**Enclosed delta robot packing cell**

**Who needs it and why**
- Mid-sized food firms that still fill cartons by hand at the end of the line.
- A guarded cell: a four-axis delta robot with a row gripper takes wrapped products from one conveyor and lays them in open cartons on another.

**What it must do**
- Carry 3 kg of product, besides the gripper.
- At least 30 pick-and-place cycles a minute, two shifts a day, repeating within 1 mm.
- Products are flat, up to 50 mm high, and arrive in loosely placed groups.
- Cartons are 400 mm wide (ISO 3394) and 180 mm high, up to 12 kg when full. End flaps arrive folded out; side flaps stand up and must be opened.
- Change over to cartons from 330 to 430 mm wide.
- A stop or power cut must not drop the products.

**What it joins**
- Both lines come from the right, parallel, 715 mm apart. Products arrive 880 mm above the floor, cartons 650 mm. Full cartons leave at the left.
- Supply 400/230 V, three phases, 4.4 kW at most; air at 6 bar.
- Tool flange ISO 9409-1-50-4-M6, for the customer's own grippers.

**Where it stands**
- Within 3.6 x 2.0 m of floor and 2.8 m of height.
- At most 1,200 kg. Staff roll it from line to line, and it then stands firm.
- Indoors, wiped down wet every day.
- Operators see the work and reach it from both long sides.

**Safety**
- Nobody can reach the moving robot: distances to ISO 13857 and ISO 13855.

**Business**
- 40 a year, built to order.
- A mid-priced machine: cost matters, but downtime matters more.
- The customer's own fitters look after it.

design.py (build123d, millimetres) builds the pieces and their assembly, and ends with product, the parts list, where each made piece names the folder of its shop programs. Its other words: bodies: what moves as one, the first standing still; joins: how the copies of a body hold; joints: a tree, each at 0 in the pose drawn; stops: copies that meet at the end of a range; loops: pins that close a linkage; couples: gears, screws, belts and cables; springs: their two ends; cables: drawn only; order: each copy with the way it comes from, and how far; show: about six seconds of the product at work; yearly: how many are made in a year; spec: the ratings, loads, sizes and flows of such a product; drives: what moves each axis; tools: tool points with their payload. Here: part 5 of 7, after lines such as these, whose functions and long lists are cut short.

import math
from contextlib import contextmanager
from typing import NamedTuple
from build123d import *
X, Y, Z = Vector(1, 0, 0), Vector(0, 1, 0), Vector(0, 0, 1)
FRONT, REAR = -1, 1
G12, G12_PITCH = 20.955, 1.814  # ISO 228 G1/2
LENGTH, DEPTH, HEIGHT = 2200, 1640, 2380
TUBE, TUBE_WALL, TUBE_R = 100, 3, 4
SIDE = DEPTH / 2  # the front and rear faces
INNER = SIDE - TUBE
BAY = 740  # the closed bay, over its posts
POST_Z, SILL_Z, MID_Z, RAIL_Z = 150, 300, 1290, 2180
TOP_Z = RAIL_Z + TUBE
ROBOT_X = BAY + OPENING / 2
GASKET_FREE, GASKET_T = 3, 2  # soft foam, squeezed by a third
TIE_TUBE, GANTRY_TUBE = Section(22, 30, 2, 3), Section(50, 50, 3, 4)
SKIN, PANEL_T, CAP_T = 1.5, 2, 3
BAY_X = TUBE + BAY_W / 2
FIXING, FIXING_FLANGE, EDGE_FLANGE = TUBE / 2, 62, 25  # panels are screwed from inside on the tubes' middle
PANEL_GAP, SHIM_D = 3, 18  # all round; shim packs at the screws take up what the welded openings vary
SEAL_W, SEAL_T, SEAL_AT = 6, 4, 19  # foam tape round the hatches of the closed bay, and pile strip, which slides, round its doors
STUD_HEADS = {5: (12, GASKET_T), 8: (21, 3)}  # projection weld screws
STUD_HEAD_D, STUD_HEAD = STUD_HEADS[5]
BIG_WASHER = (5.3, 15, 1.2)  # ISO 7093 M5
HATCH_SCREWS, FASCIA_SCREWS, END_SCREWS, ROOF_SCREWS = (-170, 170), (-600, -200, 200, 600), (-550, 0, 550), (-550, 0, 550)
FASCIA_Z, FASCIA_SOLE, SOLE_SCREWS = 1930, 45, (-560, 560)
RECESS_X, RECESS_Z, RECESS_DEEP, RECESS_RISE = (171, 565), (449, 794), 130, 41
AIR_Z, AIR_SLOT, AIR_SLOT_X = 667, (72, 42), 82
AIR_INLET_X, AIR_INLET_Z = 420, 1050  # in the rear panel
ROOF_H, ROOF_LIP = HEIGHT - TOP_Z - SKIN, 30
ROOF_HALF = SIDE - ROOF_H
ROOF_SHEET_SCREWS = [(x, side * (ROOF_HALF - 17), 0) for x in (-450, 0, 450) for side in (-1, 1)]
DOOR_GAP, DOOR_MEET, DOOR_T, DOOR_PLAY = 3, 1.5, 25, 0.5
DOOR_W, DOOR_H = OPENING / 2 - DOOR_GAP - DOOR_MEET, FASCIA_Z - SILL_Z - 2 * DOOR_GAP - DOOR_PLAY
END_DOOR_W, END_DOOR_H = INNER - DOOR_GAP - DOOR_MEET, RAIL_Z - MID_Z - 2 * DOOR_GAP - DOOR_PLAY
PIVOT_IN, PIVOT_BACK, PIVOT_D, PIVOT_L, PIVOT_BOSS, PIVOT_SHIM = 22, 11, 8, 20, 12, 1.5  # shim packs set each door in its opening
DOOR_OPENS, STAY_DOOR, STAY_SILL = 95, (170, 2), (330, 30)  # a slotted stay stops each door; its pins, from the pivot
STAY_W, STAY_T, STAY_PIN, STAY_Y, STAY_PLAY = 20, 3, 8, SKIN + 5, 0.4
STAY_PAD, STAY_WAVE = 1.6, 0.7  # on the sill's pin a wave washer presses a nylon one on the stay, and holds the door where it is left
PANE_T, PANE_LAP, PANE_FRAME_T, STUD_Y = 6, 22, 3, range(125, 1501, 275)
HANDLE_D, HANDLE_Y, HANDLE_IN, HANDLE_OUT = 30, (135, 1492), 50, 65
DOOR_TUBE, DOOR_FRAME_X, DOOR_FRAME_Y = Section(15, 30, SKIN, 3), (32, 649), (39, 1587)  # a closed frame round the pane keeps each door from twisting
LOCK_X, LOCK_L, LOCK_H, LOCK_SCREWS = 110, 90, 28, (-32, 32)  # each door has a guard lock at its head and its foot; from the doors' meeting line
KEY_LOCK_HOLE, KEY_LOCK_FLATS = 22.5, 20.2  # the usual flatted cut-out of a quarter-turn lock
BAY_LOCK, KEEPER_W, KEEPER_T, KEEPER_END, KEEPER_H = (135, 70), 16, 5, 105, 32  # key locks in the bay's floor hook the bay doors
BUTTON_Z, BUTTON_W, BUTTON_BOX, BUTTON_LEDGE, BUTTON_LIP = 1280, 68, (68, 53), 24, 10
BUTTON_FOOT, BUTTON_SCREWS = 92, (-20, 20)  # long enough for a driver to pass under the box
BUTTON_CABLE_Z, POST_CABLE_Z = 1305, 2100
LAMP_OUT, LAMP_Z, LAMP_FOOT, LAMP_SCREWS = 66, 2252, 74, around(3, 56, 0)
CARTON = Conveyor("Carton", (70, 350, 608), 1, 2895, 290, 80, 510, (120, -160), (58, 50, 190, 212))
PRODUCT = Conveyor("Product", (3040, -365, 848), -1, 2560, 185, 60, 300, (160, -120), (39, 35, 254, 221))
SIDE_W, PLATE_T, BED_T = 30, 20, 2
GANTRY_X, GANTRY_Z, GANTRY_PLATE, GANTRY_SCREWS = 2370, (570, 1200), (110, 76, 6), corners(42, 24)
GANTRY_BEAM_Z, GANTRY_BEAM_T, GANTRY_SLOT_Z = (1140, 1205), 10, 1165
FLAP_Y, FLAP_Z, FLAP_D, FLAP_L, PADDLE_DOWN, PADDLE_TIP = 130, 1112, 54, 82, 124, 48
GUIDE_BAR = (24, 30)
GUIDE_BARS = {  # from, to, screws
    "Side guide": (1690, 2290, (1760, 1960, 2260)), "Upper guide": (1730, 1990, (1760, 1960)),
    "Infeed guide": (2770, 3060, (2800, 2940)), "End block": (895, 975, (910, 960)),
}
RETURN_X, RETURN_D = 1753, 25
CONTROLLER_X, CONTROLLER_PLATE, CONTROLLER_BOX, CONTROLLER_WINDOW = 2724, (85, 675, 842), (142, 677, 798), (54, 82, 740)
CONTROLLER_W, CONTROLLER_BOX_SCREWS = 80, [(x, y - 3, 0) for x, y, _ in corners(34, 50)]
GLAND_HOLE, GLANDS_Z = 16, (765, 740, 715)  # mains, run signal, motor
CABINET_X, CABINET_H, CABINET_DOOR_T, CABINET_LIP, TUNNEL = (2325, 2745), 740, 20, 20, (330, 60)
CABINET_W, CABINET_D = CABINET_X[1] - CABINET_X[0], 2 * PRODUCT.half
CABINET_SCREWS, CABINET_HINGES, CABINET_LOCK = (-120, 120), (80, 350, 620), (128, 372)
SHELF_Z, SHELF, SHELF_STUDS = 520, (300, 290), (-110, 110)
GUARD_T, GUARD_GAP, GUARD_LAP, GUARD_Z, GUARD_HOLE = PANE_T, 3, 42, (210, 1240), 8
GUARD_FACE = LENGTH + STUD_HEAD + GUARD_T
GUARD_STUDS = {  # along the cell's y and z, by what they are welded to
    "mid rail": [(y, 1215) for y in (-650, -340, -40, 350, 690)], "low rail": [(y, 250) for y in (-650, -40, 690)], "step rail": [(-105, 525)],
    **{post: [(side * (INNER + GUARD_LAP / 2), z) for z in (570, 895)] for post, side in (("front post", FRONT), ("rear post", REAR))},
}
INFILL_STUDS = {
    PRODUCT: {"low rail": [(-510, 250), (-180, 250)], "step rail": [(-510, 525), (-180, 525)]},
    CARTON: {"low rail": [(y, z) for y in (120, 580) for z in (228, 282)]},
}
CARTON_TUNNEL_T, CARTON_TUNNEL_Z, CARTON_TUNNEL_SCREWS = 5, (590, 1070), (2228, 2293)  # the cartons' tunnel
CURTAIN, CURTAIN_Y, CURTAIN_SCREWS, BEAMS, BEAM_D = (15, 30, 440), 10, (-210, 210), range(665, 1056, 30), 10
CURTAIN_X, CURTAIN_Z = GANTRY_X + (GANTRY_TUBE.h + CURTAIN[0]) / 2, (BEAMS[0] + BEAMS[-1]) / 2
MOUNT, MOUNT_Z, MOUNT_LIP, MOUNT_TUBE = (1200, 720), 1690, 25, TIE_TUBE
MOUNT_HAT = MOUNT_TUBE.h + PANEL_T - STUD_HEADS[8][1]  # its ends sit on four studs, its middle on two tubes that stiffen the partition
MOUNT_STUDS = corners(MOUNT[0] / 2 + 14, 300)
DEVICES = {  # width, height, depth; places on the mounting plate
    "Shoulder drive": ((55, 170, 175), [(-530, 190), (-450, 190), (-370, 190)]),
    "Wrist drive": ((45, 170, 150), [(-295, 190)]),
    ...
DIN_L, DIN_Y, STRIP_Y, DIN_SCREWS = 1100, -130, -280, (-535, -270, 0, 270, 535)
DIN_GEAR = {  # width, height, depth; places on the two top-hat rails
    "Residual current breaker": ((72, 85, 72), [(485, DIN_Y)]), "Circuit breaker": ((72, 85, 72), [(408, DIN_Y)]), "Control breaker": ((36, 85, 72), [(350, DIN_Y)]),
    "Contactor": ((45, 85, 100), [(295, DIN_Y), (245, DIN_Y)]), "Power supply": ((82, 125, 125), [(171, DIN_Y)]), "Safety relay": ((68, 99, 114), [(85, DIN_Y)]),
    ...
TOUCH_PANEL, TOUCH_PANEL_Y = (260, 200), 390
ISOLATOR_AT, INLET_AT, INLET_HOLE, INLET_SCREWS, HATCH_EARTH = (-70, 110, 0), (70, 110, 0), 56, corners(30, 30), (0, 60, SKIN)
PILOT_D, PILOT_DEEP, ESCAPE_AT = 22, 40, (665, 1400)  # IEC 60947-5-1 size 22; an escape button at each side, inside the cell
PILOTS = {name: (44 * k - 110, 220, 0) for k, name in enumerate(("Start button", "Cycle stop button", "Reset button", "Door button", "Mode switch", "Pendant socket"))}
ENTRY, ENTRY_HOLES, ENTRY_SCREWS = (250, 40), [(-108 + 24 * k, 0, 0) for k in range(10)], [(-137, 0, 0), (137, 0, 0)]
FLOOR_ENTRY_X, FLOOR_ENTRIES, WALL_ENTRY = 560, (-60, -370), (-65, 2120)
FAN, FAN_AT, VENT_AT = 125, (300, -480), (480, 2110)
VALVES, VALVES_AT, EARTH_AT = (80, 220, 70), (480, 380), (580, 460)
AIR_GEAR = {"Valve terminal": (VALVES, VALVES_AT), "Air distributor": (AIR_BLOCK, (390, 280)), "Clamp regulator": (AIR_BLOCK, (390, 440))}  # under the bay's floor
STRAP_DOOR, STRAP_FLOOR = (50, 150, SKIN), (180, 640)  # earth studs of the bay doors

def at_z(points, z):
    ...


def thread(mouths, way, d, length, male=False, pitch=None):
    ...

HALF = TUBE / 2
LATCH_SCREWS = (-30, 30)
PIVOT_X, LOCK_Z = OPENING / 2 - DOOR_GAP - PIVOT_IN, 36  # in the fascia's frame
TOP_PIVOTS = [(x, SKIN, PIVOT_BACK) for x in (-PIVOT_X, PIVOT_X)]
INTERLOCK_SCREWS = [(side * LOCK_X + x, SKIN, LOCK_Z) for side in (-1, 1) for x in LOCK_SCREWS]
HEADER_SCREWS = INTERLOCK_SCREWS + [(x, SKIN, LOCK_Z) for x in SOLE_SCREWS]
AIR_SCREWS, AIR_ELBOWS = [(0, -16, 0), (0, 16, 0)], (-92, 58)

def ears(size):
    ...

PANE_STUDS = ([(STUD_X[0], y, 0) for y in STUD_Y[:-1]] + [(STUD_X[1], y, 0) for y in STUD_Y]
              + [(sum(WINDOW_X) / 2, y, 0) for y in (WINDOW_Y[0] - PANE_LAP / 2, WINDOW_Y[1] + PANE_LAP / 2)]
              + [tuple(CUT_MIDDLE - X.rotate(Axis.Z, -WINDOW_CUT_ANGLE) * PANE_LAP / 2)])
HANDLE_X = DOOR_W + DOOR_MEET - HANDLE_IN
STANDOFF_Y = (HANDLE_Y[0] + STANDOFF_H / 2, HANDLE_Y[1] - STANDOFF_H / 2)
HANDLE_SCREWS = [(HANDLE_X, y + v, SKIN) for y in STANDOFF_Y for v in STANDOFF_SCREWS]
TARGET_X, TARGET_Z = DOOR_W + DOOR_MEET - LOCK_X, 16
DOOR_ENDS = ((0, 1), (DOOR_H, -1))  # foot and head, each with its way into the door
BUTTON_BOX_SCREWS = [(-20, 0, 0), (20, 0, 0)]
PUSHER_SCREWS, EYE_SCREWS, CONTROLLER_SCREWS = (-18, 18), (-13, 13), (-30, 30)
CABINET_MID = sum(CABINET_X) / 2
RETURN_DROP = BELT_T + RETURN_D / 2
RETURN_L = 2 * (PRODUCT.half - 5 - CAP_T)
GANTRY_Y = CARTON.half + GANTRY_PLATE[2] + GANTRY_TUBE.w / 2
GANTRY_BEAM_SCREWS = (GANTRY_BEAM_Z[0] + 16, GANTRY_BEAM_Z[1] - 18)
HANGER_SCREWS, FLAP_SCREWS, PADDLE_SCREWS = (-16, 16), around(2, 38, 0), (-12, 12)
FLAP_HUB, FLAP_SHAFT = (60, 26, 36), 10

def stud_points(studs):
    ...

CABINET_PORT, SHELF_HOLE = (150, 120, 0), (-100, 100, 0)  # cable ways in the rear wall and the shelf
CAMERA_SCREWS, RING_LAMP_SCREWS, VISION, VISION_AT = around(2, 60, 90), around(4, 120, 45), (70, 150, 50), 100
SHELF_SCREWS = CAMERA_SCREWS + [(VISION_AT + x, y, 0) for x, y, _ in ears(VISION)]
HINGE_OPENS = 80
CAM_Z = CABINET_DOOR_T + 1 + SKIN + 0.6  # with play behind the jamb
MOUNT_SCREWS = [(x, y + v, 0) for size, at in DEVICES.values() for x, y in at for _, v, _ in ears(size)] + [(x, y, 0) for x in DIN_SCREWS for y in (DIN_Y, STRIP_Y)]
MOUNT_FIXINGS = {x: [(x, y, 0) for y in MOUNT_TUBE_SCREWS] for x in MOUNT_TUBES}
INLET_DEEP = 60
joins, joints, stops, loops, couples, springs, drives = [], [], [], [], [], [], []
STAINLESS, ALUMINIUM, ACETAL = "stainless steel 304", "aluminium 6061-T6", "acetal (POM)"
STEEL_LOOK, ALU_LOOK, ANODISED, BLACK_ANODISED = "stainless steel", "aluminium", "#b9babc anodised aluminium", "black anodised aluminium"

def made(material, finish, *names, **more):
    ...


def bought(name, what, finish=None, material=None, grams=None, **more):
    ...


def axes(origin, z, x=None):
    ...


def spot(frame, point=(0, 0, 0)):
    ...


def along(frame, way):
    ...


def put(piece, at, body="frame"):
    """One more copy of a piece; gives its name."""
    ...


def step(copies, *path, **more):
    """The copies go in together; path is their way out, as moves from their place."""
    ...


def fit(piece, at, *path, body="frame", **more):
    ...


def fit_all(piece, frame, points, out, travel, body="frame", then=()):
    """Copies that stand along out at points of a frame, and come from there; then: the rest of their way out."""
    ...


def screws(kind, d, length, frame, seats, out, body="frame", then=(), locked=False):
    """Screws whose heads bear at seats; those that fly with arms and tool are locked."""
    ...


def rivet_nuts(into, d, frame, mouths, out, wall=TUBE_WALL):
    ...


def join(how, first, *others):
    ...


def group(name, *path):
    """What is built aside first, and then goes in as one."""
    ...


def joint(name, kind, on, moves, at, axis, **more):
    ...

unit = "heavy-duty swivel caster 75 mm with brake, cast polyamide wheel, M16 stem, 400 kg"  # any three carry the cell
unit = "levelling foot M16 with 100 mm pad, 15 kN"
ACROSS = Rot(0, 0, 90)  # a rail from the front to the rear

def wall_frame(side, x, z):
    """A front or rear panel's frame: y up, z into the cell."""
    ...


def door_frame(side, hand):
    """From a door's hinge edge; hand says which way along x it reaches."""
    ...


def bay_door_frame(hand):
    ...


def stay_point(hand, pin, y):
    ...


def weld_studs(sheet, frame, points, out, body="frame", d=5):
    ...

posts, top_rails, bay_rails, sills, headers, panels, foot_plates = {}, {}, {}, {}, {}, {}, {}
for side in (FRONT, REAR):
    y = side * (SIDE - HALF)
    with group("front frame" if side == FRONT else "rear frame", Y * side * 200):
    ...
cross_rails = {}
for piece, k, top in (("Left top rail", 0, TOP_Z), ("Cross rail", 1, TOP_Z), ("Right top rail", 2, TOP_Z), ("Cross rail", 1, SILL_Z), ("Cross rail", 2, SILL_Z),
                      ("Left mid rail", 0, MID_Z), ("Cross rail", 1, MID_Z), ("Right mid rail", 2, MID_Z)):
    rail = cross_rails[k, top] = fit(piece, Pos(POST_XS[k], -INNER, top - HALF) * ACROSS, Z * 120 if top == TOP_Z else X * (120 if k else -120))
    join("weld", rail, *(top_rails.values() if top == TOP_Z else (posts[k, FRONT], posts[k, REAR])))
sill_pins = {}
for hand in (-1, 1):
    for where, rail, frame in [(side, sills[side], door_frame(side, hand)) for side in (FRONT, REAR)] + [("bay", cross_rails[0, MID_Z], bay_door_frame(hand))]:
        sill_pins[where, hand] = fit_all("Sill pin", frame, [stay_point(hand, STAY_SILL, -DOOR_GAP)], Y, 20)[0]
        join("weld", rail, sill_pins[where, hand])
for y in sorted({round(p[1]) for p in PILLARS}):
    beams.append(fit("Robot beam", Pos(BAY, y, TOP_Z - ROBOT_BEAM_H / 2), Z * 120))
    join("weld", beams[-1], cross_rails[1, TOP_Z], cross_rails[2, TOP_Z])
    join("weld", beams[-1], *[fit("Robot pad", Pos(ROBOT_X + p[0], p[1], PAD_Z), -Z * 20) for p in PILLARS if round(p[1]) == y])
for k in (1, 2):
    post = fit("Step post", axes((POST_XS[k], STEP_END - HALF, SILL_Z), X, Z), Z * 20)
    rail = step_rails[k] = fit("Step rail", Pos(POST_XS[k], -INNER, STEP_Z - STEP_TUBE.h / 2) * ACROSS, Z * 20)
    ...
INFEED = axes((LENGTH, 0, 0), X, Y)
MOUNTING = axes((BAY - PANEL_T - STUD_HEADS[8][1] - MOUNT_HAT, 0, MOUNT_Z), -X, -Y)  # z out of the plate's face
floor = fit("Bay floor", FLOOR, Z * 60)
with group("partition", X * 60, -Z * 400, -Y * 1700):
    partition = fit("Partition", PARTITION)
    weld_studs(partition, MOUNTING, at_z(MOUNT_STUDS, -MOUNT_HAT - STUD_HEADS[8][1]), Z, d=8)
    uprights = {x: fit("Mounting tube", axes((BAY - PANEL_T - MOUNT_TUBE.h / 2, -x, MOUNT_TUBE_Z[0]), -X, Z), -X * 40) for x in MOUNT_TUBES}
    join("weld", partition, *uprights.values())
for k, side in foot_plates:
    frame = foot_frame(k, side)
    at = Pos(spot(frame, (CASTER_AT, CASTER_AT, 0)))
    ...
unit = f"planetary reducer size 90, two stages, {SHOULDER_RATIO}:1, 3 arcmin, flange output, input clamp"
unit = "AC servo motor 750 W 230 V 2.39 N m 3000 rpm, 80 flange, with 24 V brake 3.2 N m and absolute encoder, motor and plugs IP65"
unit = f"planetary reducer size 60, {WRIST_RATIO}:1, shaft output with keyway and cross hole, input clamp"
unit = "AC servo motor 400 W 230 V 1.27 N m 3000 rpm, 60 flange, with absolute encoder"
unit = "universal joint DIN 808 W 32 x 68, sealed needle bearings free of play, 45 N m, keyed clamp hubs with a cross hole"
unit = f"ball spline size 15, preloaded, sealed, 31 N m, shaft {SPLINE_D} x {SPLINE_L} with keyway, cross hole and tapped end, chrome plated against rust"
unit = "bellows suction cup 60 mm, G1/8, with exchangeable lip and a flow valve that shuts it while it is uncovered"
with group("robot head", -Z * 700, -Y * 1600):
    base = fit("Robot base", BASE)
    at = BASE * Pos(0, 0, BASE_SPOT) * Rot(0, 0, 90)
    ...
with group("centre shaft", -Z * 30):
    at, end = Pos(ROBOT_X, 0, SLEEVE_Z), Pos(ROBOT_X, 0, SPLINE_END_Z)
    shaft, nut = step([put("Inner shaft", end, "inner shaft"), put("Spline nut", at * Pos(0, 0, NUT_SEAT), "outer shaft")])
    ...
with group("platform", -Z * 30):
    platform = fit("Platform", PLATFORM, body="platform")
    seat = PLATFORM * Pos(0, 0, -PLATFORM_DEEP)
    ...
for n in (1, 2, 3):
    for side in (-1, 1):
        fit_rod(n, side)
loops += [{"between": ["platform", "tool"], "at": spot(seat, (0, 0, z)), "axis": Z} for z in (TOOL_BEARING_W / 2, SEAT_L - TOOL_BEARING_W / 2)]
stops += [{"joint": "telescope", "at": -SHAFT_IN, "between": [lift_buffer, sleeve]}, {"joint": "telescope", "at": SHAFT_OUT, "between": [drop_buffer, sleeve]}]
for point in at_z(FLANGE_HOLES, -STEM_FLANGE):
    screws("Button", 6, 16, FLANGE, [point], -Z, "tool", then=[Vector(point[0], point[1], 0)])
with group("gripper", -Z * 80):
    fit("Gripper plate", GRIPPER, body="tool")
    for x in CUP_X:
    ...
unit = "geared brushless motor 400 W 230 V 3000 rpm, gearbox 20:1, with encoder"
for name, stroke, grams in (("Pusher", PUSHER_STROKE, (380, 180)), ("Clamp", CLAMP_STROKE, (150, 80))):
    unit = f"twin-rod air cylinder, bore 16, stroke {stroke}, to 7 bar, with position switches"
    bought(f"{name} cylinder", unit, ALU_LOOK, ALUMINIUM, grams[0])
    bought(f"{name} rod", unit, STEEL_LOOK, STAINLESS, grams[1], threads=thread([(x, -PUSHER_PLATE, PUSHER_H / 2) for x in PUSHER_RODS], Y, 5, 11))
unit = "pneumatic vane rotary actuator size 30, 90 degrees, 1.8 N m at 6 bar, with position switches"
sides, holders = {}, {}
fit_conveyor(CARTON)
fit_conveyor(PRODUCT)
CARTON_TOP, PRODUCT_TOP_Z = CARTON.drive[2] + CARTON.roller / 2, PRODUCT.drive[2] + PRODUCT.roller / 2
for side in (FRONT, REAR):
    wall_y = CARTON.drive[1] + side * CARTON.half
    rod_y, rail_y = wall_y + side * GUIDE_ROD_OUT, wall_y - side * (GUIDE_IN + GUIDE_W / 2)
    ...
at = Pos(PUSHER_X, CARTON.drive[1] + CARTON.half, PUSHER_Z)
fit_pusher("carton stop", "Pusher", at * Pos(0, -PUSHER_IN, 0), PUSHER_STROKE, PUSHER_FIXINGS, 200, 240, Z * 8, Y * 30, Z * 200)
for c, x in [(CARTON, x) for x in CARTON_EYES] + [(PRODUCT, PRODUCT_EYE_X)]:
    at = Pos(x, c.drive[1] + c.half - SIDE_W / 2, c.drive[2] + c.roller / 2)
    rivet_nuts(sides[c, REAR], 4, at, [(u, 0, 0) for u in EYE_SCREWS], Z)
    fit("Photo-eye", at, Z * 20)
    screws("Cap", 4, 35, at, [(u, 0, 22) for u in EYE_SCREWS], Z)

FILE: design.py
for side in (FRONT, REAR):
    top = Pos(0, PRODUCT.drive[1] + side * (PRODUCT.half - SIDE_W / 2), PRODUCT_TOP_Z)
    bars = [piece for piece in GUIDE_BARS if side == FRONT or piece in ("Side guide", "Infeed guide")]
    under = {piece: GUIDE_BAR[1] * (piece == "Upper guide") for piece in bars}
    seats = {x: under[piece] + GUIDE_BAR[1] - 10 for piece in bars for x in GUIDE_BARS[piece][2]}
    rivet_nuts(sides[PRODUCT, side], 5, top, [(x, 0, 0) for x in [*seats, *[CABINET_MID + u for u in CABINET_SCREWS]]], Z)
    for piece in bars:
        fit(piece, top * Pos(GUIDE_BARS[piece][0], 0, under[piece]), Z * 20)
    for seat in sorted(set(seats.values())):
        screws("Cap", 5, seat + 10, top, [(x, 0, seat) for x in seats if seats[x] == seat], Z, locked=True)
at = axes((RETURN_X, PRODUCT.drive[1] - RETURN_L / 2, PRODUCT.drive[2] - PRODUCT.roller / 2 - RETURN_DROP), Y)
fit("Return bar", at, -Z * 50)
screws("Button", 6, 16, at, [(0, 0, -CAP_T)], -Z)
screws("Button", 6, 16, at, [(0, 0, RETURN_L + CAP_T)], Z)
CONTROLLER = axes((CONTROLLER_X, PRODUCT.drive[1] - PRODUCT.half - CAP_T, CONTROLLER_WINDOW[2]), Y, -X)
fixings = [(u, CONTROLLER_PLATE[2] - 10 - CONTROLLER_WINDOW[2], 0) for u in CONTROLLER_SCREWS]
rivet_nuts(sides[PRODUCT, FRONT], 5, CONTROLLER, at_z(fixings, CAP_T), -Z)
with group("speed controller", -Y * 160):
    plate = fit("Controller plate", CONTROLLER)
    with group("controller box", Y * 20):
        mouth = fit("Controller frame", CONTROLLER * Pos(0, 0, CAP_T))
        at = Pos(CONTROLLER_X, PRODUCT.drive[1] - PRODUCT.half + CAP_T + CONTROLLER_BOX[0] / 2, 0)
        halves = [fit("Controller box", at * Pos(0, 0, CONTROLLER_BOX[1]) * Rot(0, 0, turn), Y * 20) for turn in (0, 180)]
        lid = fit("Controller lid", at * axes((0, 0, CONTROLLER_BOX[2]), -Z, X), Z * 130)
        join("weld", mouth, *halves, lid)
        join("weld", *halves)
        join("weld", lid, *halves)
        join("snap", lid, *fit_all("Box gland", at, [(0, CONTROLLER_BOX[0] / 2, z) for z in GLANDS_Z], Y, 12))
    screws("Button", 3, 8, CONTROLLER, CONTROLLER_BOX_SCREWS, -Z, locked=True)
    join("snap", plate, fit("Speed controller", CONTROLLER, -Y * 130))
screws("Button", 5, 16, CONTROLLER, fixings, -Z)

# ---------------------------------------------------------------- Guards of the infeed end, and the flap opener

made("PC", "clear", "End guard", "Carton infill", "Product infill")
made("PET", "clear", "Carton tunnel")
bought("Guard washer", "large washer ISO 7093 M5", STEEL_LOOK, STAINLESS, 1.5)
for name in ("sender", "receiver"):
    bought(f"Light {name}", f"{name} of a safety light curtain, type 4, 24 V 3 W, resolution 40, 420 high", ALU_LOOK, ALUMINIUM, 260)
for piece, studs, *path in (("End guard", GUARD_STUDS, Z * 1000), ("Carton infill", INFILL_STUDS[CARTON]), ("Product infill", INFILL_STUDS[PRODUCT], -Z * 200)):
    fit(piece, INFEED * Pos(0, 0, STUD_HEAD), X * 20, *path, X * 1200)
    for fixing, z in (("Guard washer", 0), ("Nut M5", BIG_WASHER[2])):
        fit_all(fixing, INFEED, at_z(stud_points(studs), STUD_HEAD + GUARD_T + z), Z, 20)
TUNNEL_FIXINGS = {side: [(x, CARTON.drive[1] + side * CARTON.half, CARTON.drive[2]) for x in CARTON_TUNNEL_SCREWS] for side in (FRONT, REAR)}
for side, points in TUNNEL_FIXINGS.items():
    rivet_nuts(sides[CARTON, side], 5, Pos(), points, Y * side)
fit("Carton tunnel", axes((GUARD_FACE, CARTON.drive[1], CARTON_TUNNEL_Z[1]), -Z, X), X * 30, Z * 700)
for side, points in TUNNEL_FIXINGS.items():
    fit_all("Guard washer", Pos(0, side * CARTON_TUNNEL_T, 0), points, Y * side, 10)
    screws("Button", 5, 20, Pos(0, side * (CARTON_TUNNEL_T + BIG_WASHER[2]), 0), points, Y * side, locked=True)

GANTRY_FEET = {side: axes((GANTRY_X, CARTON.drive[1] + side * CARTON.half, CARTON.drive[2]), Y * side, X) for side in (FRONT, REAR)}
for side, at in GANTRY_FEET.items():
    rivet_nuts(sides[CARTON, side], 6, at, GANTRY_SCREWS, Z)
with group("flap opener", X * 100, Z * 250):
    beam_x = GANTRY_X + GANTRY_TUBE.h / 2
    BEAM = axes((beam_x, CARTON.drive[1], GANTRY_SLOT_Z), X, Y)
    for side in (FRONT, REAR):
        with group(f"gantry post {'ab'[side > 0]}", -X * 20):
            post = fit("Gantry post", axes((GANTRY_X, CARTON.drive[1] + side * GANTRY_Y, GANTRY_Z[0]), X, Z))
            join("weld", post, fit("Gantry foot", GANTRY_FEET[side], -Y * side * 20))
            rivet_nuts(post, 6, BEAM, [(side * GANTRY_Y, z - GANTRY_SLOT_Z, 0) for z in GANTRY_BEAM_SCREWS], Z)
            at = Pos(CURTAIN_X, CARTON.drive[1] + side * GANTRY_Y + CURTAIN_Y, CURTAIN_Z)
            rivet_nuts(post, 4, at, [(-CURTAIN[0] / 2, 0, z) for z in CURTAIN_SCREWS], X)
            fit("Light sender" if side == FRONT else "Light receiver", at * Rot(0, 0, 90 + 90 * side), X * 20)
            screws("Cap", 4, 25, at, [(CURTAIN[0] / 2, 0, z) for z in CURTAIN_SCREWS], X)
        if side == FRONT:
            fit("Gantry beam", BEAM, X * 20)
        screws("Button", 6, 25, BEAM, [(side * GANTRY_Y, z - GANTRY_SLOT_Z, GANTRY_BEAM_T) for z in GANTRY_BEAM_SCREWS], Z)
    for side, name in ((FRONT, "front flap opener"), (REAR, "rear flap opener")):
        at = BEAM * Pos(side * FLAP_Y, FLAP_Z - GANTRY_SLOT_Z, GANTRY_BEAM_T)
        with group(name, X * 90):
            fit("Flap hanger", at)
            parts = step([put("Flap actuator", at), put("Flap shaft", at, name)], -X * 50)
            screws("Button", 5, 20, at, at_z(FLAP_SCREWS, GANTRY_BEAM_T), Z)
            fit("Paddle hub", at * Pos(0, 0, 15), X * 35, body=name)
            screws("Set", 5, 12, at, [(0, -16, 31)], -Y, name, locked=True)
            blade = at * axes((-side * FLAP_HUB[1] / 2, 0, 15 + FLAP_HUB[0] / 2), -X * side, Z * side)
            fit("Paddle", blade, -Y * side * 20, body=name)
            screws("Button", 4, 10, blade, [(u, 11, PANEL_T) for u in PADDLE_SCREWS], Z, name, locked=True)
        screws("Button", 6, 20, BEAM, [(side * FLAP_Y + u, 0, 0) for u in HANGER_SCREWS], -Z)
        joint(name, "hinge", "frame", name, spot(at), X * side, range=[0, 90])
        drives.append({"joint": name, "by": parts, "rated": 1.5, "peak": 1.8, "speed": 180})
for at in GANTRY_FEET.values():
    screws("Button", 6, 20, at, at_z(GANTRY_SCREWS, GANTRY_PLATE[2]), Z)

# ---------------------------------------------------------------- Side cabinet with the camera

made(STAINLESS, STEEL_LOOK, "Cabinet body", "Cabinet jamb", "Cabinet top", "Cabinet foot", "Cabinet door", "Camera shelf", "Product hood")
unit = f"weld-on hinge 10 x 40, stainless, with a stop at {HINGE_OPENS} degrees"
bought("Hinge pin", unit, STEEL_LOOK, STAINLESS, 20)
bought("Hinge barrel", unit, STEEL_LOOK, STAINLESS, 15)
unit = f"snap-in quarter-turn cam lock with key, for a cut-out {KEY_LOCK_HOLE} with flats {KEY_LOCK_FLATS}"
bought("Bay lock housing", unit, "chrome", "zinc", 70)
bought("Lock housing", unit, "chrome", "zinc", 70)
bought("Lock core", unit, "chrome", "zinc", 40, threads=thread([(0, 0, CAM_Z + 2.8)], -Z, 5, 10.8))
bought("Lock cam", "cam for a quarter-turn lock, 8 mm square", "zinc steel", "steel", 28)
bought("Camera", "GigE machine vision camera with 8 mm lens, 24 V 3 W", "black paint", ALUMINIUM, 190)
bought("Ring lamp", "LED ring lamp 150 mm, 24 V 12 W", "black paint", ALUMINIUM, 350, threads=thread(RING_LAMP_SCREWS, -Z, 4, 10))
bought("Vision controller", "vision controller 24 V 25 W", "#3c3d40 paint", ALUMINIUM, 700)
bought("Shelf grommet", "cable grommet 26 x 2", "black rubber", "rubber EPDM", 4)
bought("Cabinet grommet", "cable grommet 26 x 1.5", "black rubber", "rubber EPDM", 4)
CABINET = axes((CABINET_MID, PRODUCT.drive[1] + PRODUCT.half, PRODUCT_TOP_Z), -Y, X)
CABINET_DOOR = axes((CABINET_MID, PRODUCT.drive[1] - PRODUCT.half - 1 - CABINET_DOOR_T, PRODUCT_TOP_Z), Y, -X)
CAMERA = Pos(CABINET_MID, PRODUCT.drive[1], PRODUCT_TOP_Z + SHELF_Z)

SHELF_FIXINGS = [(x, CABINET_D / 2 - SKIN, 42) for x in SHELF_STUDS]
HINGE_AT = Vector(CABINET_X[0] - 6, PRODUCT.drive[1] - PRODUCT.half - 0.5, PRODUCT_TOP_Z)
with group("side cabinet", Z * 100):
    cabinet = fit("Cabinet body", CABINET)
    jambs = [fit("Cabinet jamb", CABINET * Pos(side * (CABINET_W - CABINET_LIP) / 2, 0, CABINET_D - SKIN), -Y * 20) for side in (-1, 1)]
    join("weld", cabinet, *jambs)
    join("weld", cabinet, fit("Cabinet top", axes((CABINET_MID, PRODUCT.drive[1], PRODUCT_TOP_Z + CABINET_H), -Z, X), Z * 40))
    for side, walls in ((FRONT, jambs), (REAR, [cabinet])):
        join("weld", fit("Cabinet foot", Pos(CABINET_MID, PRODUCT.drive[1] + side * (PRODUCT.half - SIDE_W / 2), PRODUCT_TOP_Z), -Z * 20), *walls)
    join("weld", cabinet, fit("Product hood", axes((CABINET_X[0], PRODUCT.drive[1], PRODUCT_TOP_Z + TUNNEL[1] + SKIN), -Z, X), -X * 20))
    weld_studs(cabinet, CAMERA, SHELF_FIXINGS, -Y)
    with group("camera", -Y * 400):
        shelf = fit("Camera shelf", CAMERA)
        join("snap", shelf, *fit_all("Shelf grommet", CAMERA, [SHELF_HOLE], Z, 10))
        rivet_nuts(shelf, 4, CAMERA, at_z(SHELF_SCREWS, PANEL_T), Z, PANEL_T)
        fit("Camera", CAMERA * Pos(0, 0, PANEL_T), Z * 60)
        fit("Vision controller", CAMERA * Pos(VISION_AT, 0, PANEL_T), Z * 20)
        screws("Button", 4, 12, CAMERA, at_z(SHELF_SCREWS, PANEL_T + 3), Z)
        fit("Ring lamp", CAMERA, -Z * 50)
        screws("Button", 4, 10, CAMERA, at_z(RING_LAMP_SCREWS, PANEL_T), Z)
    fit_all("Nut M5", CAMERA, [(x, y - STUD_HEAD - PANEL_T, z) for x, y, z in SHELF_FIXINGS], -Y, 20, then=[Z * 80, -Y * 400])
    join("snap", cabinet, *fit_all("Cabinet grommet", CABINET, [CABINET_PORT], Z, 10))
for side in (FRONT, REAR):
    screws("Button", 5, 16, Pos(CABINET_MID, PRODUCT.drive[1] + side * (PRODUCT.half - SIDE_W / 2), PRODUCT_TOP_Z), [(u, 0, CAP_T) for u in CABINET_SCREWS], Z)
with group("cabinet door", -X * 16, -Y * 40):
    door = fit("Cabinet door", CABINET_DOOR, body="cabinet door")
    at = CABINET_DOOR * Pos(-CABINET_LOCK[0], CABINET_LOCK[1], 0)
    housing, core = step([put("Lock housing", at, "cabinet door"), put("Lock core", at, "cabinet lock")], -Y * 40)
    join("snap", door, housing)
    fit("Lock cam", at * Pos(0, 0, CAM_Z), Y * 10, body="cabinet lock")
    screws("Button", 5, 10, at, [(0, 0, CAM_Z + 3)], Z, "cabinet lock", locked=True)
for z in CABINET_HINGES:
    pin, barrel = step([put("Hinge pin", Pos(HINGE_AT + Z * z)), put("Hinge barrel", Pos(HINGE_AT + Z * z), "cabinet door")], -X * 20)
    join("weld", cabinet, pin)
    join("weld", door, barrel)
joint("cabinet door", "hinge", "frame", "cabinet door", HINGE_AT + Z * CABINET_HINGES[1], -Z, range=[0, HINGE_OPENS], after={"cabinet lock": 90}, holds_by="hand")
joint("cabinet lock", "hinge", "cabinet door", "cabinet lock", spot(at), Y, range=[0, 90], holds_by=[housing, core])

# ---------------------------------------------------------------- Controls and air

made("galvanised steel DX51D", "zinc steel", "Mounting plate")
for name, what, look, grams in (
        ("Shoulder drive", "AC servo drive 750 W 230 V, 4.2 A and 13 A peak, 24 V logic supply, EtherCAT with safe position, safe torque off, chopper, brake output", "#2c2d30 plastic", 1500),
        ("Wrist drive", "AC servo drive 400 W 230 V, 2.8 A and 9 A peak, 24 V logic supply, EtherCAT, safe torque off, chopper", "#2c2d30 plastic", 1000),
        ("Braking resistor", "braking resistor 50 ohm 100 W with thermostat", ALU_LOOK, 300),
        ("Inverter", "inverter for brushless motor 400 W 230 V, 24 V logic supply, safe torque off, run and speed inputs, encoder output", "#2c2d30 plastic", 900),
        ("Robot controller", "robot controller, EtherCAT, belt tracking, 24 V 40 W", "#55565a paint", 2500),
        ("Mains filter", "mains filter, three phases and neutral, 480 V 30 A", "nickel", 1200),
        ("Residual current breaker", "residual current breaker, four poles, type B, 400 V 40 A, 30 mA", "#e4e4e0 plastic", 450),
        ("Circuit breaker", "circuit breaker, four poles, 400 V 25 A", "#e4e4e0 plastic", 460), ("Control breaker", "circuit breaker, two poles, 230 V 6 A", "#e4e4e0 plastic", 230),
        ("Contactor", "safety contactor, three poles, 32 A, coil 24 V", "#55565a plastic", 600),
        ("Shoulder breaker", "circuit breaker, two poles, 230 V 10 A, curve C", "#e4e4e0 plastic", 230),
        ("Branch breaker", "circuit breaker, two poles, 230 V 6 A, curve C", "#e4e4e0 plastic", 230),
        ("Power supply", "power supply 230 V to 24 V 20 A with fuse", ALU_LOOK, 1400),
        ("Fuse unit", "electronic fuse unit 24 V, eight channels of 1 to 6 A", "#9a9a98 plastic", 200),
        ("Motion monitor", "safe motion monitor 24 V 5 W for a delta robot: tool zone and speed over EtherCAT, two safety outputs", "#e2b714 plastic", 300),
        ("Safety relay", "configurable safety relay 24 V, 32 inputs, monitored manual reset, muting, instant and delayed outputs", "#e2b714 plastic", 400),
        ("PLC", "PLC 24 V, 24 inputs, 16 outputs, two analogue outputs, encoder input and IO-Link port", "#3c3d40 plastic", 450),
        ("Network switch", "Ethernet switch, five ports, 24 V 3 W", "#3c3d40 paint", 250),
        ("Terminal strip", "finger-safe terminal strip with earth terminals, 36 ways, 32 A", "#9a9a98 plastic", 400),
        ("Touch panel", "touch panel 10 inch, Ethernet, 24 V 12 W, IP65 front, with spring clips", "#2c2d30 plastic", 1400),
        ("Filter fan", "filter fan 24 V 6 W, 60 m3/h, snap-in", "#c9c9c5 plastic", 450), ("Outlet filter", "outlet filter, snap-in", "#c9c9c5 plastic", 90),
        ("Entry plate", "cable entry plate with ten grommets and strain relief", "#55565a plastic", 90),
        ("Valve terminal", "valve terminal 24 V: dump valve, pressure switch and six 5/2 valves", "#55565a plastic", 1300),
        ("Air distributor", "air distributor with push-in ports, two of 12 mm and one of 6 mm, 10 bar", "#55565a plastic", 80),
        ("Clamp regulator", "pressure regulator for 4 mm hose, with reverse flow and locking knob, set to 1.5 bar", "#55565a plastic", 90),
        ("Mains inlet", "appliance inlet IEC 60309, 3P+N+PE, 400 V 32 A, with terminal shroud and cord grip", "#c0281e plastic", 260)):
    bought(name, what, look, "PC-ABS V0", grams)
bought("Top-hat rail", "top-hat rail EN 60715 35 x 7.5", "zinc steel", "steel", 360)
bought("Air unit", "filter regulator G1/2 with gauge and shut-off, 10 bar", "#bdbcb8 paint", "aluminium A380", 900,
       threads=thread([(x, 50, z) for x, z, _ in AIR_SCREWS], -Y, 5, 12))
for x, points in MOUNT_FIXINGS.items():
    rivet_nuts(uprights[x], 5, MOUNTING, at_z(points, -PANEL_T), Z, MOUNT_TUBE.wall)
with group("control panel", -X * 800):
    rivet_nuts(fit("Mounting plate", MOUNTING * Rot(0, 180, 0)), 4, MOUNTING, MOUNT_SCREWS, Z, PANEL_T)
    for name, (size, at) in DEVICES.items():
        step([put(name, MOUNTING * Pos(x, y, 0)) for x, y in at], -X * 30)
        screws("Button", 4, 12, MOUNTING, [(x, y + v, 3) for x, y in at for _, v, _ in ears(size)], Z)
    rails = {}
    for y in (DIN_Y, STRIP_Y):
        rails[y] = fit("Top-hat rail", MOUNTING * Pos(0, y, 0), -X * 20)
        screws("Button", 4, 10, MOUNTING, [(x, y, 1) for x in DIN_SCREWS], Z)
    for name, (_, at) in DIN_GEAR.items():
        for x, y in at:
            join("snap", rails[y], fit(name, MOUNTING * Pos(x, y, 0), -X * 30))
fit_all("Nut M8", MOUNTING, at_z(MOUNT_STUDS, PANEL_T - MOUNT_HAT), Z, 20)
screws("Button", 5, 16, MOUNTING, sum(MOUNT_FIXINGS.values(), []), Z)
FLOOR_GLANDS, WALL_GLANDS = [Pos(FLOOR_ENTRY_X, y, MID_Z) * ACROSS for y in FLOOR_ENTRIES], axes((BAY, *WALL_ENTRY), X, Y)
for sheet, at in [(floor, at) for at in FLOOR_GLANDS] + [(partition, WALL_GLANDS)]:
    rivet_nuts(sheet, 4, at, ENTRY_SCREWS, Z, PANEL_T)
    fit("Entry plate", at, along(at, Z) * 20)
    screws("Button", 4, 16, at, at_z(ENTRY_SCREWS, 8), Z)
join("snap", floor, fit("Filter fan", axes((*FAN_AT, MID_Z - PANEL_T), Z, X), -Z * 80))
join("snap", partition, fit("Outlet filter", axes((BAY, *VENT_AT), -X, -Y), X * 30))
for name, (size, point) in AIR_GEAR.items():
    at = axes((*point, MID_Z - PANEL_T), -Z, X)
    rivet_nuts(floor, 4, at, ears(size), Z, PANEL_T)
    fit(name, at, -Z * 100)
    screws("Button", 4, 12, at, at_z(ears(size), 3), Z, then=[-Z * 200, -X * 700])
AIR = Pos(sum(RECESS_X) / 2, RECESS_DEEP - 50 - SIDE, AIR_Z)
fit("Air unit", AIR, -Y * 150)
screws("Button", 5, 10, AIR, [(x, 50 + SKIN, z) for x, z, _ in AIR_SCREWS], Y)
bought("Air inlet", "bulkhead coupling G1/2 for 12 mm hose, M28x1.5", "nickel", "brass C360", 170,
       threads=thread([(0, 0, 32)], -Z, G12, 14, pitch=G12_PITCH) + thread([(0, 0, 0)], -Z, 28, 12, male=True, pitch=1.5))
fit("Air inlet", axes((AIR_INLET_X, SIDE, AIR_INLET_Z), Y, X), Y * 40)
fit("Connector nut", axes((AIR_INLET_X, SIDE - PANEL_T, AIR_INLET_Z), -Y, X), -Y * 40)
bought("Earth lug", "ring cable lug M8, 4 mm2", "tin", "copper", 4)
bought("Earth lock washer", "serrated lock washer DIN 6798 M8", STEEL_LOOK, STAINLESS, 0.8)


def earth_point(at, body="frame"):
    """Lug, lock washer and nut on a weld stud; gives the end of the lug's barrel."""
    for piece, z in (("Earth lug", 0), ("Earth lock washer", 1), ("Nut M8", 1.8)):
        fit(piece, at * Pos(0, 0, STUD_HEADS[8][1] + z), along(at, Z) * 20, body=body)
    return spot(at, (-22, 0, STUD_HEADS[8][1] + 3))


MAIN_EARTH = earth_point(Pos(*EARTH_AT, MID_Z))
unit = "main switch, four poles, 400 V 32 A, panel mounting, with padlockable handle and terminal shroud"
bought("Isolator", unit, "#e2b714 plastic", "PC-ABS V0", 260)
bought("Isolator handle", unit, "#e02228 plastic", "PA6", 30)
for name, what, look in (
        ("Start button", "push button, one closing contact", "#2f9a2c plastic"), ("Cycle stop button", "push button, one opening contact", "black plastic"),
        ("Reset button", "lit push button, one closing contact", "#1f4fa0 plastic"), ("Door button", "lit push button, one closing contact", "white plastic"),
        ("Mode switch", "key switch, automatic and teach, two channels", "chrome"), ("Pendant socket", "pendant socket, 17 poles, with bridging plug", "nickel"),
        ("Escape button", "latching mushroom button, two opening contacts", "#e02228 plastic")):
    bought(name, f"{what}, 22 mm, 24 V, IP65, M22x1.5", look, "PA6", 45, threads=thread([(0, 0, 0)], -Z, PILOT_D, 14, male=True, pitch=1.5))
bought("Pilot nut", "lock nut M22x1.5", "black plastic", "PA6", 3, threads=thread([(0, 0, 0)], Z, PILOT_D, 6, pitch=1.5))


def fit_pilot(piece, at, wall):
    """z is out of the panel; gives the place of its terminals."""
    fit(piece, at, along(at, Z) * (PILOT_DEEP + 5))
    fit_all("Pilot nut", at, [(0, 0, -wall)], -Z, PILOT_DEEP + 5)
    return spot(at, (0, 0, -PILOT_DEEP))


ESCAPES = [fit_pilot("Escape button", axes((BAY, side * ESCAPE_AT[0], ESCAPE_AT[1]), X), PANEL_T) for side in (FRONT, REAR)]

# ---------------------------------------------------------------- Panels, doors, roof, buttons and lamp

made(STAINLESS, STEEL_LOOK, "Hatch", "Control hatch", "End panel", "Fascia", "Roof gable", "Roof bevel", "Roof sheet", "Left door", "Right door", "End door",
     "Door stile", "Door rail", "Pane frame", "Pivot boss", "Door pin", "Handle", "Handle cap", "Handle standoff", "Button bracket",
     "Bay ceiling", "Door keeper")
made("aluminium 5052-H32", ANODISED, "Door stay")
made("PC", "clear", "Pane")
made("foam", "grey foam", "Pane gasket")
made("stainless steel 430", STEEL_LOOK, "Latch striker")  # a magnet holds this grade
made(ACETAL, "white plastic", "Pivot bush")
bought("Pivot screw", "shoulder screw ISO 7379 8 x 20, M6, with locking patch", STEEL_LOOK, STAINLESS, 15, threads=thread([(0, 0, 0)], -Z, 6, 11, male=True))
bought("Door interlock", "coded magnetic guard lock 24 V, 500 N, with 15 N permanent latching magnet, two safety outputs", "#55565a plastic", "PBT-GF30", 260)
bought("Interlock target", "coded target plate for the guard lock", "nickel", "steel", 150, threads=thread([(x, 0, 0) for x in LOCK_SCREWS], -Y, 4, 10))
bought("Panel shim", "pack of shim washers 6.6 x 18, six of 0.5", STEEL_LOOK, STAINLESS, 5)
bought("Pivot shim", "pack of shim washers DIN 988 8 x 14, three of 0.5", STEEL_LOOK, STAINLESS, 1.2)
bought("Hatch seal", f"self-adhesive EPDM foam tape {SEAL_W} x {SEAL_T}, cut to length for the hatch seal", "grey foam", "foam", 12)
for name, grams in (("Door seal", 16), ("Meeting seal", 6)):
    bought(name, f"self-adhesive siliconised pile strip {SEAL_W} x {SEAL_T} with a centre fin, drag 5 N/m, cut to length for the {name.lower()}", "grey felt", "felt", grams)
bought("Hook cam", "hook cam for a quarter-turn lock, 8 mm square", "zinc steel", "steel", 26)
bought("Stay pad", "NYLON M8", "white plastic")
bought("Wave washer", "DIN137 M8", STEEL_LOOK)
bought("Stay washer", "large washer ISO 7093 M5", STEEL_LOOK, STAINLESS, 1.5)
bought("Push latch", "double magnetic push latch for heavy doors, long throw: holds 15 N, ejects 30 N over 38 mm, a door", "#55565a plastic", "ABS", 110)
bought("Roof screw", "TAPPING 4.2x9.5", STEEL_LOOK, STAINLESS)
unit = "emergency stop button in a box, two opening contacts, 24 V"
bought("Stop button box", unit, "#f1f0ec plastic", "PC-ABS V0", 150, threads=thread(BUTTON_BOX_SCREWS, Z, 4, 10))
bought("Stop button", unit, "#e02228 plastic", "PA6", 40)
unit = "LED signal lamp 24 V 3 W on a folding foot"
bought("Lamp foot", unit, "#e6e5e1 plastic", "ABS", 260)
bought("Lamp lens", unit, "#a9a9ab plastic", "PC", 70)


def screw_panel(frame, points, way, *away):
    """Shim packs and screws, at points of the rail's face; way is off that face."""
    inward = along(frame, Z)
    step([put("Panel shim", frame * axes(p, way)) for p in points], inward * 80, *([along(frame, way) * 80, *away] if away else ()))
    screws("Button", 6, 20, frame, [Vector(p) + way * (PANEL_GAP + SKIN) for p in points], way, then=[inward * 80 + along(frame, way) * 60, *away] if away else ())


@contextmanager
def panel_between(name, frame, xs, rails, *away):
    """A panel that is screwed from inside to the rails over and under it; away leads out of the closed bay."""
    fixings = [([(x, y, FIXING) for x in xs], way) for y, way in ((RAIL_Z - MID_Z, -Y), (0, Y))]
    for rail, (points, way) in zip(rails, fixings):
        rivet_nuts(rail, 6, frame, points, way)
    with group(name, -along(frame, Z) * 90):
        yield
    for points, way in fixings:
        screw_panel(frame, points, way, *away)


def pivot_seats(frame, hand, high):
    """A door's two pivots on its outside edges, each with z into the door."""
    return [frame * axes((hand * PIVOT_IN, y, PIVOT_BACK), Y * way) for y, way in ((0, 1), (high, -1))]


def fit_pivot_bosses(door, frame, hand, seats, body):
    bosses = [fit("Pivot boss", at * Pos(0, 0, SKIN), along(at, Z) * 20, body=body) for at in seats]
    join("weld", door, *bosses, *fit_all("Door pin", frame, [stay_point(hand, STAY_DOOR, SKIN)], Y, 20, body))
    return bosses


def fit_door_frame(door, frame, hand, body):
    (x0, x1), (y0, y1) = sorted(hand * x for x in DOOR_FRAME_X), DOOR_FRAME_Y
    tubes = [fit(piece, frame * Pos(x, y, SKIN) * Rot(0, 0, 90 * k) * Pos(0, DOOR_TUBE.w / 2, DOOR_TUBE.h / 2), along(frame, Z) * 40, body=body)
             for k, (piece, x, y) in enumerate((("Door rail", x0, y0), ("Door stile", x1, y0), ("Door rail", x1, y1), ("Door stile", x0, y1)))]
    for k, one in enumerate(tubes):
        join("weld", one, door, tubes[k - 1])


def fit_pivot_bushes(bosses, seats, body):
    for boss, at in zip(bosses, seats):
        join("press", boss, fit("Pivot bush", at, -along(at, Z) * 20, body=body))


def under_sill(at, side):
    """The way out for what goes in behind a shut door."""
    return [-Y * side * 100, X * (ROBOT_X - spot(at).X), Z * (100 - spot(at).Z), Y * side * 300]


def fit_pivot_screws(seats, side=None):
    """The cell's doors have the fascia's sole between their top shim and the header."""
    for at, gap, sole in zip(seats, (DOOR_GAP, DOOR_GAP + DOOR_PLAY), (0, SKIN if side else 0)):
        fit("Pivot shim", at * Pos(0, 0, -gap), (Y * side if side else -X) * 30)
        fit("Pivot screw", at * Pos(0, 0, -gap - sole), along(at, Z) * 34, *(under_sill(at, side) if side else ()))


def fit_stay(door, frame, hand, sill_pin, side=None):
    name, level = f"{door} stay", STAY_Y + STAY_T / 2
    near, far = (spot(frame, stay_point(hand, pin, level)) for pin in (STAY_DOOR, STAY_SILL))
    away = under_sill(Pos(near), side) if side else (Z * 60, X * 150, Z * 1200)
    stay = fit("Door stay", axes(near - Z * STAY_T / 2, Z, far - near), Z * 20, *away, body=name)
    for piece, y in (("Stay pad", 0), ("Wave washer", STAY_PAD)):
        fit_all(piece, frame, [stay_point(hand, STAY_SILL, STAY_Y + STAY_T + y)], Y, 14, then=away)
    for pin, body, play in ((STAY_DOOR, door, STAY_PLAY), (STAY_SILL, "frame", STAY_PAD + STAY_WAVE)):
        top = STAY_Y + STAY_T + play
        fit_all("Stay washer", frame, [stay_point(hand, pin, top)], Y, 11, body, away)
        screws("Button", 5, 8, frame, [stay_point(hand, pin, top + BIG_WASHER[2])], Y, body, away, locked=True)
    joint(name, "hinge", door, name, near, Z)
    loops.append({"between": [name, "frame"], "type": "slot", "at": far, "axis": Z, "along": (far - near).normalized()})
    stops.append({"joint": door, "at": DOOR_OPENS, "between": [stay, sill_pin]})


at = axes((LENGTH, 0, MID_Z), -X, -Y)
with panel_between("end panel", at, END_SCREWS, (cross_rails[2, TOP_Z], cross_rails[2, MID_Z])):
    fit("End panel", at)
at, STATION = wall_frame(FRONT, BAY_X, MID_Z), wall_frame(REAR, BAY_X, MID_Z)
with panel_between("front hatch", at, HATCH_SCREWS, (top_rails[FRONT], bay_rails[FRONT]), -X * 800):
    join("glue", fit("Hatch", at), fit("Hatch seal", at, in_place="wound"))
with panel_between("control hatch", STATION, HATCH_SCREWS, (top_rails[REAR], bay_rails[REAR]), -X * 800):
    hatch = fit("Control hatch", STATION)
    weld_studs(hatch, STATION, [HATCH_EARTH], Z, d=8)
    HATCH_LUG = earth_point(STATION * axes(HATCH_EARTH, Z, -Y))
    join("glue", hatch, fit("Hatch seal", STATION, in_place="wound"))
    join("snap", hatch, fit("Touch panel", STATION * Pos(0, TOUCH_PANEL_Y, 0), Y * 60))
    PILOT_BACKS = {name: fit_pilot(name, STATION * axes(point, -Z), SKIN) for name, point in PILOTS.items()}
    for point, names in ((INLET_AT, {"Mains inlet": "frame"}), (ISOLATOR_AT, {"Isolator": "frame", "Isolator handle": "main switch"})):
        at = STATION * axes(point, -Z, -X)
        rivet_nuts(hatch, 4, at, INLET_SCREWS, Z, SKIN)
        parts = step([put(name, at, body) for name, body in names.items()], Y * (INLET_DEEP + 10))
        screws("Button", 4, 16, at, at_z(INLET_SCREWS, 5), Z)
joint("main switch", "hinge", "frame", "main switch", spot(at), Y, range=[0, 90], holds_by=parts)
for side in (FRONT, REAR):
    facing, out = "front" if side == FRONT else "rear", Y * side
    at = wall_frame(side, ROBOT_X, FASCIA_Z)
    fixings = [(x, RAIL_Z - FASCIA_Z, FIXING) for x in FASCIA_SCREWS]
    rivet_nuts(top_rails[side], 6, at, fixings, -Y)
    rivet_nuts(headers[side], 6, at, TOP_PIVOTS, -Y)
    rivet_nuts(headers[side], 5, at, HEADER_SCREWS, -Y)
    fit("Fascia", at, out * 90)
    screws("Button", 5, 16, at, [(x, 0, LOCK_Z) for x in SOLE_SCREWS], -Y)
    screw_panel(at, fixings, -Y, -Z * 500, out * 300)
    sill, interlocks = wall_frame(side, ROBOT_X, SILL_Z), {}
    rivet_nuts(sills[side], 5, sill, [(x, 0, z) for x, _, z in INTERLOCK_SCREWS], Y)
    for edge, way in ((sill, 1), (at, -1)):
        for hand in (-1, 1):
            interlocks[hand, way] = fit("Door interlock", edge * Pos(-hand * LOCK_X, 0, LOCK_Z) * Rot(0, 0, 90 + 90 * way), Z * way * 20)
        screws("Cap", 5, 45, edge, [(x, way * LOCK_H, z) for x, _, z in INTERLOCK_SCREWS], Y * way, locked=True)
    for hand, which in ((-1, "Left"), (1, "Right")):
        name = f"{facing} {which.lower()} door"
        frame = door_frame(side, hand)
        handed = lambda points, z=None: [(hand * p[0], p[1], p[2] if z is None else z) for p in points]
        flat = lambda z, t: frame * (Pos(0, 0, z) if hand > 0 else Pos(0, 0, z + t) * Rot(0, 180, 0))
        seats = pivot_seats(frame, hand, DOOR_H)
        rivet_nuts(sills[side], 6, seats[0], [(0, 0, -DOOR_GAP)], Z)
        with group(name, out * 120):
            door = fit(f"{which} door", frame, body=name)
            bosses = fit_pivot_bosses(door, frame, hand, seats, name)
            weld_studs(door, frame, handed(PANE_STUDS, SKIN), Z, name)
            fit_door_frame(door, frame, hand, name)
            fit_pivot_bushes(bosses, seats, name)
            with group(f"{name} handle", out * 30):
                bar = frame * axes((hand * HANDLE_X, HANDLE_Y[0], -HANDLE_OUT), Y)
                handle = fit("Handle", bar, body=name)
                join("weld", handle, *[fit("Handle standoff", frame * axes((hand * HANDLE_X, y, 0), -Z, X), -out * 20, body=name) for y in STANDOFF_Y])
                join("weld", handle, *fit_all("Handle cap", bar, [(0, 0, 0)], -Z, 20, name), *fit_all("Handle cap", bar, [(0, 0, HANDLE_Y[1] - HANDLE_Y[0])], Z, 20, name))
            screws("Button", 6, 10, frame, handed(HANDLE_SCREWS), Z, name)
            fit("Pane gasket", flat(SKIN, GASKET_FREE), -out * 40, body=name)
            fit("Pane", flat(SKIN + GASKET_T, PANE_T), -out * 40, body=name)
            fit("Pane frame", flat(SKIN + GASKET_T + PANE_T, PANE_FRAME_T), -out * 40, body=name)
            fit_all("Nut M5", frame, handed(PANE_STUDS, SKIN + GASKET_T + PANE_T + PANE_FRAME_T), Z, 20, name)
            for y, way in DOOR_ENDS:
                edge = frame * Pos(hand * TARGET_X, y, TARGET_Z) * Rot(0, 0, 90 + 90 * way)
                target = fit("Interlock target", edge * Pos(0, -SKIN, 0), -out * 40, body=name)
                screws("Button", 4, 10, edge, [(x, 0, 0) for x in LOCK_SCREWS], Y, name)
                stops.append({"joint": name, "at": 0, "between": [target, interlocks[hand, way]]})
        fit_pivot_screws(seats, side)
        joint(name, "hinge", "frame", name, spot(seats[0]), Z * hand, range=[0, DOOR_OPENS], holds_by="hand")  # the latching magnets keep it shut, the stay's friction open
        fit_stay(name, frame, hand, sill_pins[side, hand], side)

at = Pos(HALF, 0, MID_Z) * Rot(0, 0, -90)
rivet_nuts(cross_rails[0, MID_Z], 4, at, [(x, 0, 0) for x in LATCH_SCREWS], Z)
latch = fit("Push latch", at, Z * 20)
screws("Cap", 4, 25, at, [(x, 0, 16) for x in LATCH_SCREWS], Z)
straps = []
for hand, name in ((1, "front bay door"), (-1, "rear bay door")):
    frame = bay_door_frame(hand)
    seats = pivot_seats(frame, hand, END_DOOR_H)
    for rail, at, gap in zip((cross_rails[0, MID_Z], cross_rails[0, TOP_Z]), seats, (DOOR_GAP, DOOR_GAP + DOOR_PLAY)):
        rivet_nuts(rail, 6, at, [(0, 0, -gap)], Z)
    floor_lug = earth_point(Pos(STRAP_FLOOR[0], -hand * STRAP_FLOOR[1], MID_Z))
    with group(name, -X * 60):
        leaf = frame * Pos(0, END_DOOR_H / 2, 0) * Rot(0, 0, 90 - 90 * hand)
        door = fit("End door", leaf, body=name)
        striker = fit("Latch striker", frame * Pos(hand * (END_DOOR_W - 20), SKIN, DOOR_T), X * 30, body=name)
        join("weld", door, striker, fit("Door keeper", Pos(0, -hand * BAY_LOCK[1], MID_Z + DOOR_GAP + SKIN), X * 30, body=name))
        stud = frame * axes((hand * STRAP_DOOR[0], *STRAP_DOOR[1:]), Z, -Y)
        weld_studs(door, stud, [(0, 0, 0)], Z, name, 8)
        fit_pivot_bushes(fit_pivot_bosses(door, frame, hand, seats, name), seats, name)
        straps.append((name, earth_point(stud, name), floor_lug))
        for seal in ("Door seal", "Meeting seal") if hand > 0 else ("Door seal",):
            join("glue", door, fit(seal, leaf, body=name, in_place="wound"))
    fit_pivot_screws(seats)
    lock, at = f"{name} lock", Pos(BAY_LOCK[0], -hand * BAY_LOCK[1], MID_Z - PANEL_T)  # its key goes in from below, behind the rail
    parts = step([put("Bay lock housing", at), put("Lock core", at, lock)], -Z * 130, -X * 200)
    join("snap", floor, parts[0])
    fit("Hook cam", at * Pos(0, 0, CAM_Z), Z * 30, X * 150, Z * 1200, body=lock)
    screws("Button", 5, 10, at, [(0, 0, CAM_Z + 3)], Z, lock, then=[Z * 1200], locked=True)
    joint(lock, "hinge", "frame", lock, spot(at), Z, range=[0, 90], holds_by=parts)
    joint(name, "hinge", "frame", name, spot(seats[0]), Z * hand, range=[0, DOOR_OPENS], after={lock: 90}, holds_by="hand")  # once unlocked, a push throws its whole edge clear, against 8 N of drag
    stops.append({"joint": name, "at": 0, "between": [striker, latch]})
    fit_stay(name, frame, hand, sill_pins["bay", hand])
join("glue", fit("Bay ceiling", Pos(BAY_X, 0, TOP_Z), Z * 20), *top_rails.values(), cross_rails[0, TOP_Z], cross_rails[1, TOP_Z])

GABLES = (axes((0, 0, TOP_Z), X, Y), axes((LENGTH, 0, TOP_Z), -X, -Y))
for k, at in zip((0, 2), GABLES):
    rivet_nuts(cross_rails[k, TOP_Z], 6, at, [(x, 0, FIXING) for x in ROOF_SCREWS], Y)

with group("roof frame", Z * 100):
    gables = [fit("Roof gable", GABLES[0])]
    bevels = [fit("Roof bevel", axes((LENGTH / 2, side * ROOF_HALF, TOP_Z + ROOF_H), -Z, X * side), X * 20) for side in (FRONT, REAR)]
    gables.append(fit("Roof gable", GABLES[1], X * 80))
    for gable in gables:
        join("weld", gable, *bevels)
for at in GABLES:
    screws("Button", 6, 16, at, [(x, SKIN, FIXING) for x in ROOF_SCREWS], Y)
for way in (1, -1):
    at = axes((LENGTH / 2 - way * LENGTH / 4, 0, HEIGHT), -Z, X * way)
    fit("Roof sheet", at, Z * 60)
    fit_all("Roof screw", at, ROOF_SHEET_SCREWS, -Z, 15)

bought("Post grommet", "cable grommet 12 x 3", "black rubber", "rubber EPDM", 1)
join("snap", lamp_bracket, fit("Post grommet", axes((LENGTH - CAP_T, HALF - SIDE, RAIL_Z + HALF - 5), X), X * 10))
join("snap", top_rails[FRONT], fit("Post grommet", axes((BAY_X, HALF + 30 - SIDE, RAIL_Z + TUBE_WALL), -Z), -Z * 8))
BUTTON_BOXES = []
for x, side, out in ((0, FRONT, -X), (0, REAR, -X), (LENGTH, FRONT, X)):
    for z, way in ((BUTTON_CABLE_Z, out), (POST_CABLE_Z, -out)):
        inner_wall = Vector(x, side * (SIDE - HALF), z) - out * HALF + way * (HALF - TUBE_WALL)
        join("snap", posts[2 if x else 0, side], fit("Post grommet", axes(inner_wall, way), way * 8))
    at = axes((x, side * (SIDE - HALF), BUTTON_Z), out, Z.cross(out))
    box = at * Pos(0, 0, BUTTON_LEDGE) * Rot(45, 0, 0) * axes((0, 0, BUTTON_BOX[0] / 2 + 2), Y, X)
    BUTTON_BOXES.append(box)
    fixings = [(u, 14 - BUTTON_FOOT, 0) for u in BUTTON_SCREWS]
    rivet_nuts(posts[2 if x else 0, side], 5, at, fixings, Z)
    with group(f"stop button {len(BUTTON_BOXES)}", out * 30):
        fit("Button bracket", at)
        step([put("Stop button box", box), put("Stop button", box * Pos(0, 0, BUTTON_BOX[1]))], along(box, Z) * 20)
        screws("Button", 4, 10, box, at_z(BUTTON_BOX_SCREWS, -CAP_T), -Z)
    screws("Button", 5, 16, at, at_z(fixings, CAP_T), Z)
LAMP = Pos(LENGTH + LAMP_OUT, HALF - SIDE, LAMP_Z) * Rot(0, 0, -90)
rivet_nuts(lamp_bracket, 4, LAMP, LAMP_SCREWS, Z)
step([put("Lamp foot", LAMP), put("Lamp lens", LAMP * Pos(0, 0, 199))], Z * 30)
for point in at_z(LAMP_SCREWS, 8):
    screws("Cap", 4, 20, LAMP, [point], Z, then=[Z * 8, along(LAMP, (*point[:2], 0)), Z * 300])


# ================================================================ Cables and hoses

MOTOR, SIGNAL, AIR_HOSE, EARTH = "#d9741a rubber", "#8b8c8e rubber", "#c4c6c8 plastic", "#8fae2a rubber"


def route(d, finish, *points):
    """A cable through corners, each rounded to over three diameters; a body's name holds for the points after it."""
    body, way = "frame", []
    for point in points:
        if isinstance(point, str):
            body = point
        elif not way or (Vector(point) - way[-1][1]).length > 0.01:
            way.append((body, Vector(point)))
    through = [[*way[0], (way[1][1] - way[0][1]).normalized()]]
    for (_, before), (body, corner), (_, after) in zip(way, way[1:], way[2:]):
        come, go = (corner - before).normalized(), (after - corner).normalized()
        setback = max(3.4 * d * math.tan(math.radians(come.get_angle(go)) / 2), 1)
        through += [[body, corner - come * setback, come], [body, corner + go * setback, go]]
    return {"d": d, "finish": finish, "through": through + [[*way[-1], (way[-1][1] - way[-2][1]).normalized()]]}


def steps(start, *moves):
    """Corners of a run: each move sets one or more of x, y and z."""
    points = [Vector(start)]
    for move in moves:
        points.append(Vector(*[move.get(axis, now) for axis, now in zip("xyz", points[-1])]))
    return points


def pole(name, k=0, up=0, across=0):
    """A place on the face of a unit on the mounting plate; up is -1 to 1 over its plugs."""
    (_, h, d), at = DEVICES.get(name) or DIN_GEAR[name]
    x, y = at[k]
    return spot(MOUNTING, (x + across, y + up * h * (0.4 if name in DEVICES else 0.25), d))


def jumper(d, finish, a, b, x):
    """From one unit to another, in a layer of its own before the mounting plate."""
    return route(d, finish, *steps(a, dict(x=x), dict(y=b.Y, z=b.Z)), b)


def down_to(start, k):
    """From a unit through the k-th gland of the bay's floor."""
    plate, hole = divmod(k, len(ENTRY_HOLES))
    gland = spot(FLOOR_GLANDS[plate], ENTRY_HOLES[hole])
    return steps(start, dict(x=FLOOR_ENTRY_X - 70 - 8 * hole), dict(y=gland.Y, z=MID_Z + 130), dict(x=gland.X, z=MID_Z + 60), dict(z=MID_Z - 40))


def up_to(start, k, x):
    """From a unit through the k-th gland of the partition."""
    gland = spot(WALL_GLANDS, ENTRY_HOLES[k])
    return steps(start, dict(x=x), dict(y=gland.Y, z=gland.Z))


def onward(points, *moves):
    return points + steps(points[-1], *moves)[1:]


def in_frame(frame, points):
    return [spot(frame, p) for p in points]


def from_station(d, finish, start, end, k):
    """From the back of the control hatch to a unit on the mounting plate."""
    return route(d, finish, *steps(start, dict(y=INNER - 80), dict(x=250 + 16 * k, y=end.Y, z=end.Z)), end)
